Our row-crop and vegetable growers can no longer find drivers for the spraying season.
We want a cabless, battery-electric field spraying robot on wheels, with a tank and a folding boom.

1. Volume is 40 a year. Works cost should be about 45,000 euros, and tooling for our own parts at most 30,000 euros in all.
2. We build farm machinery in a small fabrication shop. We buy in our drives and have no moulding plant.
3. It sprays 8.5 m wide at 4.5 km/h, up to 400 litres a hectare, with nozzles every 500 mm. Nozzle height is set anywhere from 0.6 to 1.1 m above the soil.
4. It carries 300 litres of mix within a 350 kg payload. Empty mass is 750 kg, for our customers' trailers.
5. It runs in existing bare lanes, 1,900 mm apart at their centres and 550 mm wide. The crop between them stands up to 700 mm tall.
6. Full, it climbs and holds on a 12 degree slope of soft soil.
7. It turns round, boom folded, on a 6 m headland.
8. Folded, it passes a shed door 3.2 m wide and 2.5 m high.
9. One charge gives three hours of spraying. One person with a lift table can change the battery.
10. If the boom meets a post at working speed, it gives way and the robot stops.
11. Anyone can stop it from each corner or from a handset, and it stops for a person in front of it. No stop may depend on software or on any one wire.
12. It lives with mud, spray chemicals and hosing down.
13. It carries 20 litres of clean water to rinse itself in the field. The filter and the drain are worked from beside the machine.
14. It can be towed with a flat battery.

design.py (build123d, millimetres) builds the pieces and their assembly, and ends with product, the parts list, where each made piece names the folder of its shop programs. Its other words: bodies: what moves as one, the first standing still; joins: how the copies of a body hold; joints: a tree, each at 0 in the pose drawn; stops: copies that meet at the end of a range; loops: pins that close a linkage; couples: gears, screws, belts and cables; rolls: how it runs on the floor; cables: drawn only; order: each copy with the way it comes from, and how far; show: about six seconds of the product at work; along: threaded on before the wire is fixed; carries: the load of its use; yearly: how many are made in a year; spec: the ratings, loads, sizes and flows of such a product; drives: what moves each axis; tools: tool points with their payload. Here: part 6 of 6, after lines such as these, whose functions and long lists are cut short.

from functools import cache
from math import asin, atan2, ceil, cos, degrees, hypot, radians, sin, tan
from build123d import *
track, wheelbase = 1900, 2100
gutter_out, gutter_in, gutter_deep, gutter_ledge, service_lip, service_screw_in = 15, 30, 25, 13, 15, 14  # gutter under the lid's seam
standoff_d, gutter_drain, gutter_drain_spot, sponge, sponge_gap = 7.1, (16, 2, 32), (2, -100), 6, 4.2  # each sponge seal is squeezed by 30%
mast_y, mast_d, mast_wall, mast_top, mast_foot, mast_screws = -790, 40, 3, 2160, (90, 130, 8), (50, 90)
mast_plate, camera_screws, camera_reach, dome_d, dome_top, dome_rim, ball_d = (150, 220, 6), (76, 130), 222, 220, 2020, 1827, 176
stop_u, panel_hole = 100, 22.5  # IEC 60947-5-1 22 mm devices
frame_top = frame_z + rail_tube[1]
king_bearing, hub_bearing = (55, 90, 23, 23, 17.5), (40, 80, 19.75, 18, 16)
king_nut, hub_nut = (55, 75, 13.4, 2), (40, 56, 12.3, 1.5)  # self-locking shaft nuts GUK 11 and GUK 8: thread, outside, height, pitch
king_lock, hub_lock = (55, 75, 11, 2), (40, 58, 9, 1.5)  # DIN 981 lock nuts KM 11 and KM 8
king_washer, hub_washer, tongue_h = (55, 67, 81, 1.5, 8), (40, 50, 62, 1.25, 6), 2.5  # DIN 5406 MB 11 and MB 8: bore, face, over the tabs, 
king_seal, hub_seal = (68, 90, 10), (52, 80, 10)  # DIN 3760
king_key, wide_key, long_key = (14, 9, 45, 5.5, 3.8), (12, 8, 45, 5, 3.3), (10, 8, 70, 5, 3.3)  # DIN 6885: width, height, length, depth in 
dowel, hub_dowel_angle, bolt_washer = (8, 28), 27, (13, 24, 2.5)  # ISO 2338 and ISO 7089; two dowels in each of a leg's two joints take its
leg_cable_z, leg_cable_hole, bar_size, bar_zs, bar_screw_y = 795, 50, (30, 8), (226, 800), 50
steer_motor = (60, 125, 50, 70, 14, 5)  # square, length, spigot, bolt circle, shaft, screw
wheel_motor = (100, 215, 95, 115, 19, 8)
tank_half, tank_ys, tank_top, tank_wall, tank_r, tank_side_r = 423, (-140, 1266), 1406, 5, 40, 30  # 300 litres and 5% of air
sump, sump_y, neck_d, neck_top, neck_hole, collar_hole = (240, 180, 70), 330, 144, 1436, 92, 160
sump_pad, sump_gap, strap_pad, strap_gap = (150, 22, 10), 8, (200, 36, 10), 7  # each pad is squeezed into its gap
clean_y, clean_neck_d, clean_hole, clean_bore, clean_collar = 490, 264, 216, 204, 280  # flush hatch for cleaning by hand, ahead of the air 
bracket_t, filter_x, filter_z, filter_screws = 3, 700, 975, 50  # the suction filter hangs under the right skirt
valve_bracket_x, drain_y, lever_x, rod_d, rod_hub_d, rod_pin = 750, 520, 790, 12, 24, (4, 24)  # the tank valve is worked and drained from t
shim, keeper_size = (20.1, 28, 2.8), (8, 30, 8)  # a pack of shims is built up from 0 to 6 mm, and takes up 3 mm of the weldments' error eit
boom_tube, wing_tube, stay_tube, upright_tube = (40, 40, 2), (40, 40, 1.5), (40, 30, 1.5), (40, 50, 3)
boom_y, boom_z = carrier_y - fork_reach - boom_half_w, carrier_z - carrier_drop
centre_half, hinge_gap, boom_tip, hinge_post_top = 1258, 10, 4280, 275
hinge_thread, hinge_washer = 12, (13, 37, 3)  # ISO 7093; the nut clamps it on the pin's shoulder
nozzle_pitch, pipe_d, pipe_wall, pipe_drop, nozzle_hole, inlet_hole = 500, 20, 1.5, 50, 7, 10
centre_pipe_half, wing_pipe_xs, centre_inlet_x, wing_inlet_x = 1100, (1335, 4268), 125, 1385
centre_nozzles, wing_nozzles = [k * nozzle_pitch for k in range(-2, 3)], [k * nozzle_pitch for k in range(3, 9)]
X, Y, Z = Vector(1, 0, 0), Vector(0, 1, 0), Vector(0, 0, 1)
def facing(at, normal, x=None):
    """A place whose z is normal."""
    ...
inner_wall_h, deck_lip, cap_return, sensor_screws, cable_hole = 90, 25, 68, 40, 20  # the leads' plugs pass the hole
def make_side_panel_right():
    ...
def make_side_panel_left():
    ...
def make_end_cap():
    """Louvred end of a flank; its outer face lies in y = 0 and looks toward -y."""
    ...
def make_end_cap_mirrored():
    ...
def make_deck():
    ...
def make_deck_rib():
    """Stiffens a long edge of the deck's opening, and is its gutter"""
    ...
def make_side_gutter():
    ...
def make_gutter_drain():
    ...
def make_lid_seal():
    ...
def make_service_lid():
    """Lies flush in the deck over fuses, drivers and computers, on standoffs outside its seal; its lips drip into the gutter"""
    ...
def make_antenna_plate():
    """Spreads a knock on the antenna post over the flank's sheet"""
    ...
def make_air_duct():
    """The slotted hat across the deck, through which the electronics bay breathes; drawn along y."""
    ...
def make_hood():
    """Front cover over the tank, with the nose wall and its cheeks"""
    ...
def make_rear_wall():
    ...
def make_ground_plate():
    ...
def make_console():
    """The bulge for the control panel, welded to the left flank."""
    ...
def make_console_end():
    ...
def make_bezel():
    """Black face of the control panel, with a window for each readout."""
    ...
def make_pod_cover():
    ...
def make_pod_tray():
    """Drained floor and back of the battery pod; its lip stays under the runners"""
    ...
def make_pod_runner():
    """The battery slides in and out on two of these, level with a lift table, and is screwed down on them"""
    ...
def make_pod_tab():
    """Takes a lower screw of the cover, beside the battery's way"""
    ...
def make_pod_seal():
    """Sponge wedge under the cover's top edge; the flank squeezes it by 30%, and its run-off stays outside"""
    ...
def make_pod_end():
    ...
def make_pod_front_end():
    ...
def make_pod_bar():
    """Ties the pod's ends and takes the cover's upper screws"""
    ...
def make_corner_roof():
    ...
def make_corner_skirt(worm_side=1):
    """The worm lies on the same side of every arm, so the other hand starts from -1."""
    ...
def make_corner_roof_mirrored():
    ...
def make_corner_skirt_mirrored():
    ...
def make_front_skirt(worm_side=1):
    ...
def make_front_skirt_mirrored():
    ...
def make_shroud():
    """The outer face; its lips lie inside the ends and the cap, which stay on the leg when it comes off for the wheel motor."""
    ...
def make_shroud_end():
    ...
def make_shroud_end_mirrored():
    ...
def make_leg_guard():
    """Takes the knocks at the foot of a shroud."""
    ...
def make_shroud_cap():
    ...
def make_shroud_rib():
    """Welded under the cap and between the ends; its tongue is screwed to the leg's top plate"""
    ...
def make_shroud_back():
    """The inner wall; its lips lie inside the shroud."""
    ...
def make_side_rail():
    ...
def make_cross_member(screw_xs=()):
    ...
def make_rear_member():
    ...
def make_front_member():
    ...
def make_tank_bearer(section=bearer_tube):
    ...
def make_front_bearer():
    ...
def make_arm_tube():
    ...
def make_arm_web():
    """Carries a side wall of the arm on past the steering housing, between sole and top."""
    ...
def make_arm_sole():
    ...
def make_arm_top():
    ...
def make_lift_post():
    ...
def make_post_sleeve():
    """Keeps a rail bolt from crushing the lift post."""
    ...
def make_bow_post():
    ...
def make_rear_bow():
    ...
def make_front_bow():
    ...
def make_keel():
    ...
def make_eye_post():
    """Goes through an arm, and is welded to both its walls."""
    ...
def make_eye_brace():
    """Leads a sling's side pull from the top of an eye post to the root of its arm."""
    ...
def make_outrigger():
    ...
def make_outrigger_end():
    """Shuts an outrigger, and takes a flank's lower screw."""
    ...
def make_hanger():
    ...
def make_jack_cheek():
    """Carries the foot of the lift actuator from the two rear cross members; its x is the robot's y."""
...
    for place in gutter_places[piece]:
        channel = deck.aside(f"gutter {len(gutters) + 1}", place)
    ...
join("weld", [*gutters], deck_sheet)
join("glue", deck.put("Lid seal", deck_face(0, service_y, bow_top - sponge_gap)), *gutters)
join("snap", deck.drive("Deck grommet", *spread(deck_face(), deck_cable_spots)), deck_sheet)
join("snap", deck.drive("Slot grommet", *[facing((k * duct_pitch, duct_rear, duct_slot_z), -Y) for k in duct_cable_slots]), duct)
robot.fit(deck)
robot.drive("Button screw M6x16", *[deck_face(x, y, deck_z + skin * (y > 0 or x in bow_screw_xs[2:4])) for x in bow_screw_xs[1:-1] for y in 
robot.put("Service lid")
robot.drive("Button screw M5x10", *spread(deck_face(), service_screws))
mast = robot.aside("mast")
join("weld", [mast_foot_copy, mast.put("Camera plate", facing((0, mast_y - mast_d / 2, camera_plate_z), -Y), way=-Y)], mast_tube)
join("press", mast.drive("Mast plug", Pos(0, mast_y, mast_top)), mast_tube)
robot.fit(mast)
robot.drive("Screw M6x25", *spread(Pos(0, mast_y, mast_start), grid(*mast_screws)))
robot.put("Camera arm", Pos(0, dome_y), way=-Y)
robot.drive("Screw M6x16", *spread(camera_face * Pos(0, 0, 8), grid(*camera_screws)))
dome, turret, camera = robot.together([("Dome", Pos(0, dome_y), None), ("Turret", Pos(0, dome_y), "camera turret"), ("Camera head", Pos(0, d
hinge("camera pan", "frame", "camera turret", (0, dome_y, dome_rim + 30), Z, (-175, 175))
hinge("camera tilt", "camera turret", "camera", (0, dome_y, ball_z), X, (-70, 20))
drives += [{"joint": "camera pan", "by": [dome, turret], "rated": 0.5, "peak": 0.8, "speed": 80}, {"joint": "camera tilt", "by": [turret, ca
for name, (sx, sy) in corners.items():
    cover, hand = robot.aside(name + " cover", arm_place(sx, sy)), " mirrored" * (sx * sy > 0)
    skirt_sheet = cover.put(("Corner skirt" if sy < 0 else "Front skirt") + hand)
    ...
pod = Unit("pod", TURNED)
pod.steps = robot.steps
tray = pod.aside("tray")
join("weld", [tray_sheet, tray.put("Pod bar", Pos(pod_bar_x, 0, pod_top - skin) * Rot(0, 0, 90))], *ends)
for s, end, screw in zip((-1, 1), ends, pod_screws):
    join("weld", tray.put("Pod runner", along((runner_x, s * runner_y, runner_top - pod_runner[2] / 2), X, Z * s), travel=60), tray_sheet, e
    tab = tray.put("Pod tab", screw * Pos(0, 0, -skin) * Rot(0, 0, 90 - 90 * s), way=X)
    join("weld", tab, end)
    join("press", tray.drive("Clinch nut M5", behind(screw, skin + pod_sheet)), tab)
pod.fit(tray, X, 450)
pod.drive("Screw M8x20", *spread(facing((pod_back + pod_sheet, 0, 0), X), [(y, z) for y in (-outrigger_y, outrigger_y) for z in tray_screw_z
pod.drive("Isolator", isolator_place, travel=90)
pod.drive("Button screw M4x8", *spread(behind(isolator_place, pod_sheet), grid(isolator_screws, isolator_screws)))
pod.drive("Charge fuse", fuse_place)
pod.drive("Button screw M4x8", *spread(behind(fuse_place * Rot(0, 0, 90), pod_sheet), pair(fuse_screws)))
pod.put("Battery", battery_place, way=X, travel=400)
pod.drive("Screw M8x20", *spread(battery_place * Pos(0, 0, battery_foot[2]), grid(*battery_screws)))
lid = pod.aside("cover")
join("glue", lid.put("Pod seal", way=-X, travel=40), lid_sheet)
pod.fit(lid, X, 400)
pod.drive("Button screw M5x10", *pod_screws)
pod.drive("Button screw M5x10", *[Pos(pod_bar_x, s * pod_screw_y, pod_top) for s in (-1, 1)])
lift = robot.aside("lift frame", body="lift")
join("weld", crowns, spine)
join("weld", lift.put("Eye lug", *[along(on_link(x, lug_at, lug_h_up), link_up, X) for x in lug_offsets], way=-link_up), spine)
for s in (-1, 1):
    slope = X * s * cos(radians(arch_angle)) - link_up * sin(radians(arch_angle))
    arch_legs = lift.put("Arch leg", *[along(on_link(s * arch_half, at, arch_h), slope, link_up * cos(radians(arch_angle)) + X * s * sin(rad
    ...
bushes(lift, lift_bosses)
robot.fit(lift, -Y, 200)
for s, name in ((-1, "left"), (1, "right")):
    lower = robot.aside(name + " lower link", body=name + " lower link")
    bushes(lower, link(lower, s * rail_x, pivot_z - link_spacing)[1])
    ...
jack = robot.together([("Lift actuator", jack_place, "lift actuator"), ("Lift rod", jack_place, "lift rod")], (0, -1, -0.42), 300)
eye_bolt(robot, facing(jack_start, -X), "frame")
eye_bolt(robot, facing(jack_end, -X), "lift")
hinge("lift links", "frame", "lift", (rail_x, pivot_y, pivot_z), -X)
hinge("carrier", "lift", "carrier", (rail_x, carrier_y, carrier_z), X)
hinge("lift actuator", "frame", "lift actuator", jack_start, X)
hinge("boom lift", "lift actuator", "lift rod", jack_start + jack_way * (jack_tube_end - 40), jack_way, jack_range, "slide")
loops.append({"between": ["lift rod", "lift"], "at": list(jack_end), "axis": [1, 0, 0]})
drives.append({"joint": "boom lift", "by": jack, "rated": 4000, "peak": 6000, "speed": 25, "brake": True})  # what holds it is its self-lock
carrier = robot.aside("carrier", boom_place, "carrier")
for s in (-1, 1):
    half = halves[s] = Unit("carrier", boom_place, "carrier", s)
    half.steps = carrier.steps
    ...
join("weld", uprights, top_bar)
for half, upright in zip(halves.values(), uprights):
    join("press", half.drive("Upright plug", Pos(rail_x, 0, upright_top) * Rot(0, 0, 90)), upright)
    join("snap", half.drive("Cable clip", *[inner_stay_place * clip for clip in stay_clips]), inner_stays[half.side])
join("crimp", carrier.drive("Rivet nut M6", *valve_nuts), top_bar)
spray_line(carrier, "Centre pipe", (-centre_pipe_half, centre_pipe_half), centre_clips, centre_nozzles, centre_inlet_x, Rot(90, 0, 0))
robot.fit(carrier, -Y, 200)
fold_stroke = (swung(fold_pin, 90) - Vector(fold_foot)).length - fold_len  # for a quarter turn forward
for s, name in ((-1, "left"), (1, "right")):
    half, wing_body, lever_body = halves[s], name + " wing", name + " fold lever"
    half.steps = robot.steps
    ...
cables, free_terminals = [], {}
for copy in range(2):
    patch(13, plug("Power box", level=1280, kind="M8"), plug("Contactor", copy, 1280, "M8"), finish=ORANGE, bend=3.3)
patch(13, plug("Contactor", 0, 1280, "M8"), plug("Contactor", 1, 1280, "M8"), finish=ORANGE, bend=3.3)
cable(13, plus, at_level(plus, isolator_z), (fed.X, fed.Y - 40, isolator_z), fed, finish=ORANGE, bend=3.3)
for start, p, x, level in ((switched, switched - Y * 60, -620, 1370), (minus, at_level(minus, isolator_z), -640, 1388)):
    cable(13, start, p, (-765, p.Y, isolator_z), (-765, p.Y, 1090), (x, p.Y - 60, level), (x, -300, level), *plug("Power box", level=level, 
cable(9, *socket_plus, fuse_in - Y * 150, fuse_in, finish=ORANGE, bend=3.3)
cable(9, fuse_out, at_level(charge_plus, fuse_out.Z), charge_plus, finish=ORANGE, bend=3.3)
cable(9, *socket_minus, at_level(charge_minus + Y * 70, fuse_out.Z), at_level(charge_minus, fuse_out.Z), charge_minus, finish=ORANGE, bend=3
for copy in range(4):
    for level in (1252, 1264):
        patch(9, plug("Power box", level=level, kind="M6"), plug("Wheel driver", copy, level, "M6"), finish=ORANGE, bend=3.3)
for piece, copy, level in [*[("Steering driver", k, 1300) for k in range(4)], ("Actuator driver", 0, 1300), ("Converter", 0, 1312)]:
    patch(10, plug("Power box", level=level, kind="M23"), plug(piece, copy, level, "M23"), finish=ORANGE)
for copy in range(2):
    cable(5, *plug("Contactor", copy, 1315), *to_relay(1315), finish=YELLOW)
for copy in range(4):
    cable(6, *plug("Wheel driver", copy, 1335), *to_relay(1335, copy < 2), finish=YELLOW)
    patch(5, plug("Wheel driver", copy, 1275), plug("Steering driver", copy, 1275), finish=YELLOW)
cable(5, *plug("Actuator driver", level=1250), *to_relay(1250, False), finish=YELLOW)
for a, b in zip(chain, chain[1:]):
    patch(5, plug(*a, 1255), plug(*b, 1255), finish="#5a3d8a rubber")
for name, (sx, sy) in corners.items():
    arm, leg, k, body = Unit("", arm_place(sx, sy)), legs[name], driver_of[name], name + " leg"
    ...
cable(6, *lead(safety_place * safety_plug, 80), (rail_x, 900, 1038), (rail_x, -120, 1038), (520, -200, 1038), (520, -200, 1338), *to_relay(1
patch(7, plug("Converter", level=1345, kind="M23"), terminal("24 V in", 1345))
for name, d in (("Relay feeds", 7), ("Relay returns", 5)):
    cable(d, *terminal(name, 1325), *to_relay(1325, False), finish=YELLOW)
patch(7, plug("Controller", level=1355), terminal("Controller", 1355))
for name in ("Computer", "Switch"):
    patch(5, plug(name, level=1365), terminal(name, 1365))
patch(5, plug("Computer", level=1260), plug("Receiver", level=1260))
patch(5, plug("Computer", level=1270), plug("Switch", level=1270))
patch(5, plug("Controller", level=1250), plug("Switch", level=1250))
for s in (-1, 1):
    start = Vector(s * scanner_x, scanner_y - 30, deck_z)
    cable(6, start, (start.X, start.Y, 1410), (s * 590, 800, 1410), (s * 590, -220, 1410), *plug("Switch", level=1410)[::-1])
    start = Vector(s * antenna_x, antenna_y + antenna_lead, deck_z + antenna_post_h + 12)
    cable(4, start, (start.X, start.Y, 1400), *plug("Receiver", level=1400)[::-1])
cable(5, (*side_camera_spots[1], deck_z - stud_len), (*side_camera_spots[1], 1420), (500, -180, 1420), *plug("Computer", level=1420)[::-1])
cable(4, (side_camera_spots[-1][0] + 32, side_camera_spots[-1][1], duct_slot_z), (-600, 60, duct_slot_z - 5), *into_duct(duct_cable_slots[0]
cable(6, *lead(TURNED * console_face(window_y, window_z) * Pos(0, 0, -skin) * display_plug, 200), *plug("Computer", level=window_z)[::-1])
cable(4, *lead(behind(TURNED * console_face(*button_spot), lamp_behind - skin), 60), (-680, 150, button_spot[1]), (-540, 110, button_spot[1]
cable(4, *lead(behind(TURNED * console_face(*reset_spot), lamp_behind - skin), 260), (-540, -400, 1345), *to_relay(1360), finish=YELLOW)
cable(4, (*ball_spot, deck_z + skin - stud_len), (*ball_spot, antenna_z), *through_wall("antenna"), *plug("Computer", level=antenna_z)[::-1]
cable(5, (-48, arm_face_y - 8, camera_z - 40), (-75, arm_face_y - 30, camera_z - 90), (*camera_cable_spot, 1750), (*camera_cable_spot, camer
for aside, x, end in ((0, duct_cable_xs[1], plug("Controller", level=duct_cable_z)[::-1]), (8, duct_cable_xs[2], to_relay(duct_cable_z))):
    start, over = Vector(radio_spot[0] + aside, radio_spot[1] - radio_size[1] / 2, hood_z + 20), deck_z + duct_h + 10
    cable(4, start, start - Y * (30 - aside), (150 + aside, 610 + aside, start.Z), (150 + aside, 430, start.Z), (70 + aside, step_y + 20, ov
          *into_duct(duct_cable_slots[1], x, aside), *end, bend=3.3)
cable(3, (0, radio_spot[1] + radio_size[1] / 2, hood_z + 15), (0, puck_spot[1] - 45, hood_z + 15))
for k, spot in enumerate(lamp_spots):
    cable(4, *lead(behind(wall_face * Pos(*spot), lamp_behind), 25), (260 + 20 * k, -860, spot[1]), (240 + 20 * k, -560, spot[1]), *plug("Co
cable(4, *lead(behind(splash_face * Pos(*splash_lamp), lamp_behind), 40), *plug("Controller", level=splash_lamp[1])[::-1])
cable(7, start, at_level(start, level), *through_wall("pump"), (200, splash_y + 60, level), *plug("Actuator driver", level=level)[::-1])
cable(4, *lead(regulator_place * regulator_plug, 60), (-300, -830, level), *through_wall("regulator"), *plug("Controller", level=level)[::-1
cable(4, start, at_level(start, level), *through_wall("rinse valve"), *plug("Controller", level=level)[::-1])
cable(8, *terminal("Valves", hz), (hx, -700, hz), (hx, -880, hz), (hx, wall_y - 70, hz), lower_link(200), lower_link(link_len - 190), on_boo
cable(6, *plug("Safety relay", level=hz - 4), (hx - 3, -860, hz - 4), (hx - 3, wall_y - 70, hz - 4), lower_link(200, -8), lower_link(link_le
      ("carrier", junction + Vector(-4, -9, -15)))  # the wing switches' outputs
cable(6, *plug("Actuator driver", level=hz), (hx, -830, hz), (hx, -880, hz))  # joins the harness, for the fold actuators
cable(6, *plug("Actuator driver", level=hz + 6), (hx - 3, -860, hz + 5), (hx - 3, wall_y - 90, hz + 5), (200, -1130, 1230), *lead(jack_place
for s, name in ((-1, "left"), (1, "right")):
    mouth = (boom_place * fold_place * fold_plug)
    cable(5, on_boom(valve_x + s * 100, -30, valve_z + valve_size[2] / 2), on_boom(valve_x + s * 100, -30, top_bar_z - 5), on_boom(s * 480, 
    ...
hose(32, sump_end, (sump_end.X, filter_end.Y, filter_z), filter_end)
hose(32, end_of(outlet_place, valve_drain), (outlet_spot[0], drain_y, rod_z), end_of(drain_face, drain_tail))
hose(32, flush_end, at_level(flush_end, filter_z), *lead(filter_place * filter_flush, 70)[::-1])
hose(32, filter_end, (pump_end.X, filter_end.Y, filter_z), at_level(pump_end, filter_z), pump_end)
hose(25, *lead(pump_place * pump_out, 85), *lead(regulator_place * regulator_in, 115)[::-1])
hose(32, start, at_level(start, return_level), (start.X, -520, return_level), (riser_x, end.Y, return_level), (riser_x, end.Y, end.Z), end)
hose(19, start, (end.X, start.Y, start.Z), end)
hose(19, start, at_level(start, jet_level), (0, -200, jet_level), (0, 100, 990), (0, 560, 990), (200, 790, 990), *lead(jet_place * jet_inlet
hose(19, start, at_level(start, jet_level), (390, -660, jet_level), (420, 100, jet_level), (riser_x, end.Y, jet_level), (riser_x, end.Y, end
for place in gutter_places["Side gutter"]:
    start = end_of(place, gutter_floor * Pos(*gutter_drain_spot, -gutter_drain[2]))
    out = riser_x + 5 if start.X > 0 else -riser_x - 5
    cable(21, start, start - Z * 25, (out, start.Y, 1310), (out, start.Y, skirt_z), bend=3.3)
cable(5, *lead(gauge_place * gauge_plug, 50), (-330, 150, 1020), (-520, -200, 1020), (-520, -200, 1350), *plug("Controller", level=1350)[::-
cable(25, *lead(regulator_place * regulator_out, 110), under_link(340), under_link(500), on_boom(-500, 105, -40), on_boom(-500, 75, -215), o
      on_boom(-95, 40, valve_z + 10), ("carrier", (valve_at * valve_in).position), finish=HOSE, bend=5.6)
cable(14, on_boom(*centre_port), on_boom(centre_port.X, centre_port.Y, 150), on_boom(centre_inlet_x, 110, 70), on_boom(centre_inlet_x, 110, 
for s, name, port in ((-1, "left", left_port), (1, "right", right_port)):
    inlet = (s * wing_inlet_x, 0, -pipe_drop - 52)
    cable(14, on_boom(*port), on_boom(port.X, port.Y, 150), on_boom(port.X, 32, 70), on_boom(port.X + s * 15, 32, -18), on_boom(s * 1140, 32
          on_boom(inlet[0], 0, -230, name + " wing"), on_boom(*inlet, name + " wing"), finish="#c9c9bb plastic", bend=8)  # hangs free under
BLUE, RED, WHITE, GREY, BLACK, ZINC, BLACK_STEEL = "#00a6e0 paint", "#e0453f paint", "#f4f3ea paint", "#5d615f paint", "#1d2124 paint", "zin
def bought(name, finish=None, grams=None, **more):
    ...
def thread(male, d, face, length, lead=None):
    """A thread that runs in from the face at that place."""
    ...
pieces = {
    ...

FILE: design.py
    "Camera arm": bought("wall arm for a dome camera, G1 1/2", WHITE, 900, threads=[thread(False, dome_thread[0], facing((0, 0, dome_top), -Z), 24, dome_thread[1])]),
    "Dome": bought("pan and tilt dome camera 24 V 20 W with its two motors", WHITE, 2000, threads=[thread(True, dome_thread[0], Pos(0, 0, dome_top + 20), 20, dome_thread[1])]),
    "Turret": bought("pan and tilt dome camera 24 V 20 W with its two motors", WHITE, 700),
    "Camera head": bought("pan and tilt dome camera 24 V 20 W with its two motors", WHITE, 600),
}


def copies(name, piece):
    return [place * piece for place in places[name]]


if __name__ == "__main__":
    assembly = Compound(children=[
        *copies("Side rail", make_side_rail()),  # Side rail
        *copies("Rear member", make_rear_member()),  # Rear member
        *copies("Cross member", make_cross_member()),  # Cross member
        *copies("Front member", make_front_member()),  # Front member
        *copies("Tank bearer", make_tank_bearer()),  # Tank bearer
        *copies("Arm tube", make_arm_tube()),  # Arm tube
        *copies("Lift post", make_lift_post()),  # Lift post
        *copies("Post sleeve", make_post_sleeve()),  # Post sleeve
        *copies("Bow post", make_bow_post()),  # Bow post
        *copies("Rear bow", make_rear_bow()),  # Rear bow
        *copies("Front bow", make_front_bow()),  # Front bow
        *copies("Keel", make_keel()),  # Keel
        *copies("Outrigger", make_outrigger()),  # Outrigger
        *copies("Outrigger end", make_outrigger_end()),  # Outrigger end
        *copies("Hanger", make_hanger()),  # Hanger
        *copies("Eye post", make_eye_post()),  # Eye post
        *copies("Arm sole", make_arm_sole()),  # Arm sole
        *copies("Arm web", make_arm_web()),  # Arm web
        *copies("Arm top", make_arm_top()),  # Arm top
        *copies("Jack cheek", make_jack_cheek()),  # Jack cheek
        *copies("Leg web", make_leg_web()),  # Leg web
        *copies("Leg cheek", make_leg_cheek()),  # Leg cheek
        *copies("Leg top", make_leg_top()),  # Leg top
        *copies("Shroud bar", make_shroud_bar()),  # Shroud bar
        *copies("Arm pan", make_arm_pan()),  # Arm pan
        *copies("Steering housing", make_steering_housing()),  # Steering housing
        *copies("Hub housing", make_hub_housing()),  # Hub housing
        *copies("Leg flange", make_leg_flange()),  # Leg flange
        *copies("Wheel hub", make_wheel_hub()),  # Wheel hub
        *copies("Kingpin", make_kingpin()),  # Kingpin

        *copies("Axle", make_axle()),  # Axle
        *copies("Leg guard", make_leg_guard()),  # Leg guard
        *copies("Shroud", make_shroud()),  # Shroud
        *copies("Shroud end", make_shroud_end()),  # Shroud end
        *copies("Shroud end mirrored", make_shroud_end_mirrored()),  # Shroud end mirrored
        *copies("Shroud cap", make_shroud_cap()),  # Shroud cap
        *copies("Shroud back", make_shroud_back()),  # Shroud back
        *copies("Air duct", make_air_duct()),  # Air duct
        *copies("Side panel right", make_side_panel_right()),  # Side panel right
        *copies("Side panel left", make_side_panel_left()),  # Side panel left
        *copies("End cap", make_end_cap()),  # End cap
        *copies("End cap mirrored", make_end_cap_mirrored()),  # End cap mirrored
        *copies("Deck", make_deck()),  # Deck
        *copies("Deck rib", make_deck_rib()),  # Deck rib
        *copies("Hood", make_hood()),  # Hood
        *copies("Rear wall", make_rear_wall()),  # Rear wall
        *copies("Console", make_console()),  # Console
        *copies("Console end", make_console_end()),  # Console end
        *copies("Pod cover", make_pod_cover()),  # Pod cover
        *copies("Pod tray", make_pod_tray()),  # Pod tray
        *copies("Pod end", make_pod_end()),  # Pod end
        *copies("Pod front end", make_pod_front_end()),  # Pod front end
        *copies("Pod bar", make_pod_bar()),  # Pod bar
        *copies("Corner roof", make_corner_roof()),  # Corner roof
        *copies("Corner skirt", make_corner_skirt()),  # Corner skirt
        *copies("Corner roof mirrored", make_corner_roof_mirrored()),  # Corner roof mirrored
        *copies("Corner skirt mirrored", make_corner_skirt_mirrored()),  # Corner skirt mirrored
        *copies("Bezel", make_bezel()),  # Bezel
        *copies("Equipment plate", make_equipment_plate()),  # Equipment plate
        *copies("Ground plate", make_ground_plate()),  # Ground plate
        *copies("Antenna plate", make_antenna_plate()),  # Antenna plate
        *copies("Splash wall", make_splash_wall()),  # Splash wall
        *copies("Tank", make_tank()),  # Tank
        *copies("Tank strap", make_tank_strap()),  # Tank strap
        *copies("Centre pipe", make_centre_pipe()),  # Centre pipe
        *copies("Wing pipe", make_wing_pipe()),  # Wing pipe
        *copies("Antenna post", make_antenna_post()),  # Antenna post
        *copies("Mast foot", make_mast_foot()),  # Mast foot
        *copies("Mast tube", make_mast_tube()),  # Mast tube
        *copies("Camera plate", make_camera_plate()),  # Camera plate
        *copies("Lift rail", make_lift_rail()),  # Lift rail
        *copies("Clevis", make_clevis()),  # Clevis
        *copies("Fold lever", make_fold_lever()),  # Fold lever
        *copies("Wing cap", make_wing_cap()),  # Wing cap
        *copies("Link", make_link()),  # Link
        *copies("Boss", make_boss()),  # Boss
        *copies("Arch leg", make_arch_leg()),  # Arch leg
        *copies("Arch crown", make_arch_crown()),  # Arch crown
        *copies("Spine", make_spine()),  # Spine
        *copies("Eye lug", make_eye_lug()),  # Eye lug
        *copies("Post gusset", make_post_gusset()),  # Post gusset
        *copies("Centre boom", make_centre_boom()),  # Centre boom
        *copies("Wing boom", make_wing_boom()),  # Wing boom
        *copies("Upright", make_upright()),  # Upright
        *copies("Top bar", make_top_bar()),  # Top bar
        *copies("Hinge post", make_hinge_post()),  # Hinge post
        *copies("Wing post", make_wing_post()),  # Wing post
        *copies("Inner stay", make_inner_stay()),  # Inner stay
        *copies("Wing stay", make_wing_stay()),  # Wing stay
        *copies("Gusset", make_gusset()),  # Gusset
        *copies("Wing gusset", make_wing_gusset()),  # Wing gusset
        *copies("Hinge lug", make_hinge_lug()),  # Hinge lug
        *copies("Stay spacer", make_stay_spacer()),  # Stay spacer
        *copies("Fold plate", make_fold_plate()),  # Fold plate
        *copies("Strut post", make_strut_post()),  # Strut post
        *copies("Strut gusset", make_strut_gusset()),  # Strut gusset
        *copies("Valve plate", make_valve_plate()),  # Valve plate
        *copies("Pivot pin", make_pivot_pin()),  # Pivot pin
        *copies("Switching board", make_switching_board()),  # Switching board
        *copies("Hinge pin", make_hinge_pin()),  # Hinge pin
        *copies("Pin keeper", make_pin_keeper()),  # Pin keeper
        *copies("Front bearer", make_front_bearer()),  # Front bearer
        *copies("Eye brace", make_eye_brace()),  # Eye brace
        *copies("Service lid", make_service_lid()),  # Service lid
        *copies("Pod runner", make_pod_runner()),  # Pod runner
        *copies("Pod tab", make_pod_tab()),  # Pod tab
        *copies("Flush tray", make_flush_tray()),  # Flush tray
        *copies("Shroud rib", make_shroud_rib()),  # Shroud rib
        *copies("Switch tab", make_switch_tab()),  # Switch tab
        *copies("Shear pin", make_shear_pin()),  # Shear pin
        *copies("Front skirt", make_front_skirt()),  # Front skirt
        *copies("Front skirt mirrored", make_front_skirt_mirrored()),  # Front skirt mirrored
        *copies("Side gutter", make_side_gutter()),  # Side gutter
        *copies("Gutter drain", make_gutter_drain()),  # Gutter drain
        *copies("Splash side", make_splash_side()),  # Splash side
        *copies("Wall post", make_wall_post()),  # Wall post
        *copies("Valve bracket", make_valve_bracket()),  # Valve bracket
        *copies("Filter bracket", make_filter_bracket()),  # Filter bracket
        *copies("Valve rod", make_valve_rod()),  # Valve rod
        *copies("Screw M3x6", make_screw("ISO4762", 3, 6)),  # Screw M3x6
        *copies("Screw M4x10", make_screw("ISO4762", 4, 10)),  # Screw M4x10
        *copies("Screw M5x8", make_screw("ISO4762", 5, 8)),  # Screw M5x8
        *copies("Screw M5x20", make_screw("ISO4762", 5, 20)),  # Screw M5x20
        *copies("Screw M5x45", make_screw("ISO4762", 5, 45)),  # Screw M5x45
        *copies("Screw M6x12", make_screw("ISO4762", 6, 12)),  # Screw M6x12
        *copies("Screw M6x16", make_screw("ISO4762", 6, 16)),  # Screw M6x16
        *copies("Screw M6x20", make_screw("ISO4762", 6, 20)),  # Screw M6x20
        *copies("Screw M6x25", make_screw("ISO4762", 6, 25)),  # Screw M6x25
        *copies("Screw M8x16", make_screw("ISO4762", 8, 16)),  # Screw M8x16
        *copies("Screw M8x20", make_screw("ISO4762", 8, 20)),  # Screw M8x20
        *copies("Screw M10x20", make_screw("ISO4762", 10, 20)),  # Screw M10x20
        *copies("Screw M10x30", make_screw("ISO4762", 10, 30)),  # Screw M10x30
        *copies("Screw M12x30", make_screw("ISO4762", 12, 30)),  # Screw M12x30
        *copies("Screw M12x35", make_screw("ISO4762", 12, 35)),  # Screw M12x35
        *copies("Button screw M4x8", make_screw("ISO7380", 4, 8)),  # Button screw M4x8
        *copies("Button screw M4x12", make_screw("ISO7380", 4, 12)),  # Button screw M4x12
        *copies("Button screw M5x10", make_screw("ISO7380", 5, 10)),  # Button screw M5x10
        *copies("Button screw M6x12", make_screw("ISO7380", 6, 12)),  # Button screw M6x12
        *copies("Button screw M6x16", make_screw("ISO7380", 6, 16)),  # Button screw M6x16
        *copies("Wheel bolt M12x20", make_screw("ISO4017", 12, 20)),  # Wheel bolt M12x20
        *copies("Bolt M10x60", make_screw("ISO4017", 10, 60)),  # Bolt M10x60
        *copies("Tapping screw 4.8x13", make_screw("TAPPING", 4.8, 13)),  # Tapping screw 4.8x13
        *copies("Lock nut M5", make_lock_nut(5)),  # Lock nut M5
        *copies("Lock nut M6", make_lock_nut(6)),  # Lock nut M6
        *copies("Lock nut M10", make_lock_nut(10)),  # Lock nut M10
        *copies("Lock nut M12", make_lock_nut(12)),  # Lock nut M12
        *copies("Lock nut M16", make_lock_nut(16)),  # Lock nut M16
        *copies("Washer M12", make_sleeve(*bolt_washer)),  # Washer M12
        *copies("Dowel 8x28", make_dowel(*dowel)),  # Dowel 8x28
        *copies("Pin 4x24", make_dowel(*rod_pin)),  # Pin 4x24
        *copies("E-clip 9", make_e_clip()),  # E-clip 9
        *copies("Set screw M4x6", make_set_screw()),  # Set screw M4x6
        *copies("Clinch nut M5", make_clinch_nut()),  # Clinch nut M5
        *copies("Standoff M5x25", make_sleeve(5, standoff_d, gutter_deep)),  # Standoff M5x25
        *copies("Cup 32011", make_cup(king_bearing)),  # Cup 32011
        *copies("Cone 32011", make_cone(king_bearing)),  # Cone 32011
        *copies("Cup 30208", make_cup(hub_bearing)),  # Cup 30208
        *copies("Cone 30208", make_cone(hub_bearing)),  # Cone 30208
        *copies("Seal 68", make_lip_seal(king_seal)),  # Seal 68
        *copies("Seal 52", make_lip_seal(hub_seal)),  # Seal 52
        *copies("Shaft nut M55", make_shaft_nut(king_nut)),  # Shaft nut M55
        *copies("Shaft nut M40", make_shaft_nut(hub_nut)),  # Shaft nut M40
        *copies("Bearing nut M55", make_shaft_nut(king_lock)),  # Bearing nut M55
        *copies("Bearing nut M40", make_shaft_nut(hub_lock)),  # Bearing nut M40
        *copies("Tab washer 55", make_tab_washer(king_washer, king_lock)),  # Tab washer 55
        *copies("Tab washer 40", make_tab_washer(hub_washer, hub_lock)),  # Tab washer 40
        *copies("Key 14x9x45", make_key(king_key)),  # Key 14x9x45
        *copies("Key 12x8x45", make_key(wide_key)),  # Key 12x8x45
        *copies("Key 10x8x70", make_key(long_key)),  # Key 10x8x70
        *copies("Rivet nut M6", make_rivet_nut(6)),  # Rivet nut M6
        *copies("Rivet nut M8", make_rivet_nut(8)),  # Rivet nut M8
        *copies("Bush", make_bush()),  # Bush
        *copies("Shim", make_sleeve(*shim)),  # Shim
        *copies("Hinge washer", make_sleeve(*hinge_washer)),  # Hinge washer
        *copies("Shoulder screw", make_shoulder_screw()),  # Shoulder screw
        *copies("Eye bolt", make_eye_bolt()),  # Eye bolt
        *copies("Upright plug", make_tube_plug(upright_tube)),  # Upright plug
        *copies("Post plug", make_tube_plug(boom_tube)),  # Post plug
        *copies("Tip plug", make_tube_plug(wing_tube)),  # Tip plug
        *copies("Mast plug", make_mast_plug()),  # Mast plug
        *copies("Spacer", make_spacer()),  # Spacer
        *copies("Grommet", make_grommet(panel_hole, 17)),  # Grommet
        *copies("Deck grommet", make_grommet(cable_hole, 5.5)),  # Deck grommet
        *copies("Pump grommet", make_grommet(cable_hole, 7.5)),  # Pump grommet
        *copies("Rod grommet", make_grommet(cable_hole, rod_d + 0.2, bracket_t)),  # Rod grommet
        *copies("Leg grommet", make_grommet(leg_cable_hole, 42, web_plate_t)),  # Leg grommet
        *copies("Release plug", make_grommet(panel_hole, 0)),  # Release plug
        *copies("Slot grommet", make_slot_grommet()),  # Slot grommet
        *copies("Neck collar", make_grommet(collar_hole, neck_d - 1)),  # Neck collar
        *copies("Hatch collar", make_grommet(clean_collar, clean_neck_d - 1)),  # Hatch collar
        *copies("Cable clip", make_cable_clip()),  # Cable clip
        *copies("Sump pad", make_pad(sump_pad)),  # Sump pad
        *copies("Strap pad", make_pad(strap_pad)),  # Strap pad
        *copies("Pod seal", make_pod_seal()),  # Pod seal
        *copies("Lid seal", make_lid_seal()),  # Lid seal
        *copies("Wall seal", make_wall_seal()),  # Wall seal
        *copies("Panel nut", make_sleeve(panel_thread, 30, 5)),  # Panel nut
        *copies("Switch nut", make_switch_nut()),  # Switch nut
        *copies("Tyre", make_tyre()),  # Tyre
        *copies("Rim", make_rim()),  # Rim
        *copies("Steering reducer", make_steering_reducer()),  # Steering reducer
        *copies("Worm wheel", make_worm_wheel()),  # Worm wheel
        *copies("Worm", make_worm()),  # Worm
        *copies("Wheel reducer", make_wheel_reducer()),  # Wheel reducer
        *copies("Crown wheel", make_crown_wheel()),  # Crown wheel
        *copies("Pinion", make_pinion()),  # Pinion
        *copies("Steering motor", make_motor(steer_motor)),  # Steering motor
        *copies("Steering rotor", make_rotor(steer_motor)),  # Steering rotor
        *copies("Wheel motor", make_motor(wheel_motor)),  # Wheel motor
        *copies("Wheel rotor", make_rotor(wheel_motor)),  # Wheel rotor
        *copies("Encoder", make_encoder()),  # Encoder
        *copies("Encoder hub", make_encoder_hub()),  # Encoder hub
        *copies("Lift actuator", make_lift_actuator()),  # Lift actuator
        *copies("Lift rod", make_lift_rod()),  # Lift rod
        *copies("Fold actuator", make_fold_actuator()),  # Fold actuator
        *copies("Fold rod", make_fold_rod()),  # Fold rod
        *copies("Gas strut", make_gas_strut()),  # Gas strut
        *copies("Strut rod", make_strut_rod()),  # Strut rod
        *copies("Tank fitting", make_tank_fitting()),  # Tank fitting
        *copies("Tank socket", make_tank_socket()),  # Tank socket
        *copies("Tank valve", make_tank_valve()),  # Tank valve
        *copies("Valve stem", make_valve_stem()),  # Valve stem
        *copies("Valve lever", make_valve_lever()),  # Valve lever
        *copies("Level sensor", make_level_sensor()),  # Level sensor
        *copies("Agitator", make_agitator()),  # Agitator
        *copies("Rinse nozzle", make_rinse_nozzle()),  # Rinse nozzle
        *copies("Check valve", make_check_valve()),  # Check valve
        *copies("Back nut", make_back_nut()),  # Back nut
        *copies("Drain coupling", make_drain_coupling()),  # Drain coupling
        *copies("Hatch ring", make_hatch_ring()),  # Hatch ring
        *copies("Hatch lid", make_hatch_lid()),  # Hatch lid
        *copies("Filler neck", make_filler_neck()),  # Filler neck
        *copies("Basket", make_basket()),  # Basket
        *copies("Filler lid", make_lid()),  # Filler lid
        *copies("Vent lid", make_lid()),  # Vent lid
        *copies("Pump", make_pump()),  # Pump
        *copies("Suction filter", make_filter()),  # Suction filter
        *copies("Rinse valve", make_rinse_valve()),  # Rinse valve
        *copies("Regulator", make_regulator()),  # Regulator
        *copies("Flush tank", make_flush_tank()),  # Flush tank
        *copies("Flush strap", make_flush_strap()),  # Flush strap
        *copies("Valve block", make_valve_block()),  # Valve block
        *copies("Valve knob", make_valve_knob()),  # Valve knob
        *copies("Pipe clip", make_pipe_clip()),  # Pipe clip
        *copies("Nozzle", make_nozzle()),  # Nozzle
        *copies("Hose saddle", make_hose_saddle()),  # Hose saddle
        *copies("Pipe cap", make_pipe_cap()),  # Pipe cap
        *copies("Wheel driver", make_box("Wheel driver")),  # Wheel driver
        *copies("Steering driver", make_box("Steering driver")),  # Steering driver
        *copies("Contactor", make_box("Contactor")),  # Contactor
        *copies("Power box", make_box("Power box")),  # Power box
        *copies("Converter", make_box("Converter")),  # Converter
        *copies("Controller", make_box("Controller")),  # Controller
        *copies("Computer", make_box("Computer")),  # Computer
        *copies("Receiver", make_box("Receiver")),  # Receiver
        *copies("Switch", make_box("Switch")),  # Switch
        *copies("Actuator driver", make_box("Actuator driver")),  # Actuator driver
        *copies("Safety relay", make_box("Safety relay")),  # Safety relay
        *copies("Board case", make_board_case()),  # Board case
        *copies("Case lid", make_case_lid()),  # Case lid
        *copies("Battery", make_battery()),  # Battery
        *copies("Stop button", make_panel_device(stop_head, stop_behind)),  # Stop button
        *copies("Blanking plug", make_panel_device(plug_head)),  # Blanking plug
        *copies("Green lamp", make_panel_device(lamp_head, lamp_behind)),  # Green lamp
        *copies("White lamp", make_panel_device(lamp_head, lamp_behind)),  # White lamp
        *copies("Power button", make_panel_device(button_head, lamp_behind)),  # Power button
        *copies("Reset button", make_panel_device(reset_head, lamp_behind)),  # Reset button
        *copies("Ball antenna", make_ball_antenna()),  # Ball antenna
        *copies("Side camera", make_side_camera()),  # Side camera
        *copies("Handle", make_handle()),  # Handle
        *copies("Charge socket", make_charge_socket()),  # Charge socket
        *copies("Charge fuse", make_charge_fuse()),  # Charge fuse
        *copies("Isolator", make_isolator()),  # Isolator
        *copies("Display", make_display()),  # Display
        *copies("Wing switch", make_wing_switch()),  # Wing switch
        *copies("Safety scanner", make_safety_scanner()),  # Safety scanner
        *copies("Scanner base", make_scanner_base()),  # Scanner base
        *copies("Scanner head", make_scanner_head()),  # Scanner head
        *copies("Antenna", make_antenna()),  # Antenna
        *copies("Radio", make_radio()),  # Radio
        *copies("Radio antenna", make_puck()),  # Radio antenna
        *copies("Camera arm", make_camera_arm()),  # Camera arm
        *copies("Dome", make_dome()),  # Dome
        *copies("Turret", make_turret()),  # Turret
        *copies("Camera head", make_camera_head()),  # Camera head
    ])


def spray_flow(inlet, nozzle_x):
    """From a spray line's hose saddle to its farthest nozzle."""
    pipe = Vector(0, boom_y, boom_z - pipe_drop)
    return {"of": "water", "bar": 4, "in": list(pipe + inlet), "out": list(pipe + (nozzle_x, 0, -60)), "bore": 1.5}


spin_angle = round(degrees(atan2(wheelbase, track)))  # wheels set to turn on the spot

product = {
    "name": "Field spraying robot",
    "yearly": 40,
    "pieces": pieces,
    "bodies": bodies,
    "joins": joins,
    "joints": joints,
    "loops": loops,
    "stops": stops,
    "couples": couples,
    "drives": drives,
    "rolls": {"along": [0, 1, 0], "wheels": tyres},
    "tools": [{"on": "Tank-1", "at": [0, sum(tank_ys) / 2, (frame_top + tank_top) / 2], "payload_kg": 350}],
    "carries": [{"on": ["Tank-1"], "newtons": 3430}],
    "cables": cables,
    "order": robot.steps,
    "show": [
        {"move": {"boom lift": 120, "camera pan": 60, "camera tilt": -30}, "seconds": 1},
        {"move": {"roll": 1200, "boom lift": 0, "camera pan": -60}, "seconds": 2},
        {"move": {"boom lift": 220, "left fold": round(fold_stroke), "right fold": round(fold_stroke), "left break-away": 0, "right break-away": 0}, "seconds": 1.5},
        {"move": {f"{name} steering": spin_angle * sx * sy for name, (sx, sy) in corners.items()}, "seconds": 1},
        {"move": {f"{name} steering": 90 for name in corners}, "seconds": 1},
    ],
    "spec": {
        "grams": 750000,
        "volts": 51.2,
        "size": [2 * boom_tip, None, mast_top],
        "loads": [{"in": pipe, "bar": 6} for pipe in ("Centre pipe-1", "Wing pipe-1", "Wing pipe-2")]
        + [{"on": "Wing boom-2", "newtons": 400, "way": [0, 0, -1], "at": [scarf_x, boom_y, boom_z]}],  # three times a wing's weight
        "flows": [spray_flow((centre_inlet_x, 45, 0), centre_nozzles[0]), *[spray_flow((s * wing_inlet_x, 0, -45), s * wing_nozzles[-1]) for s in (-1, 1)]],
    },
}
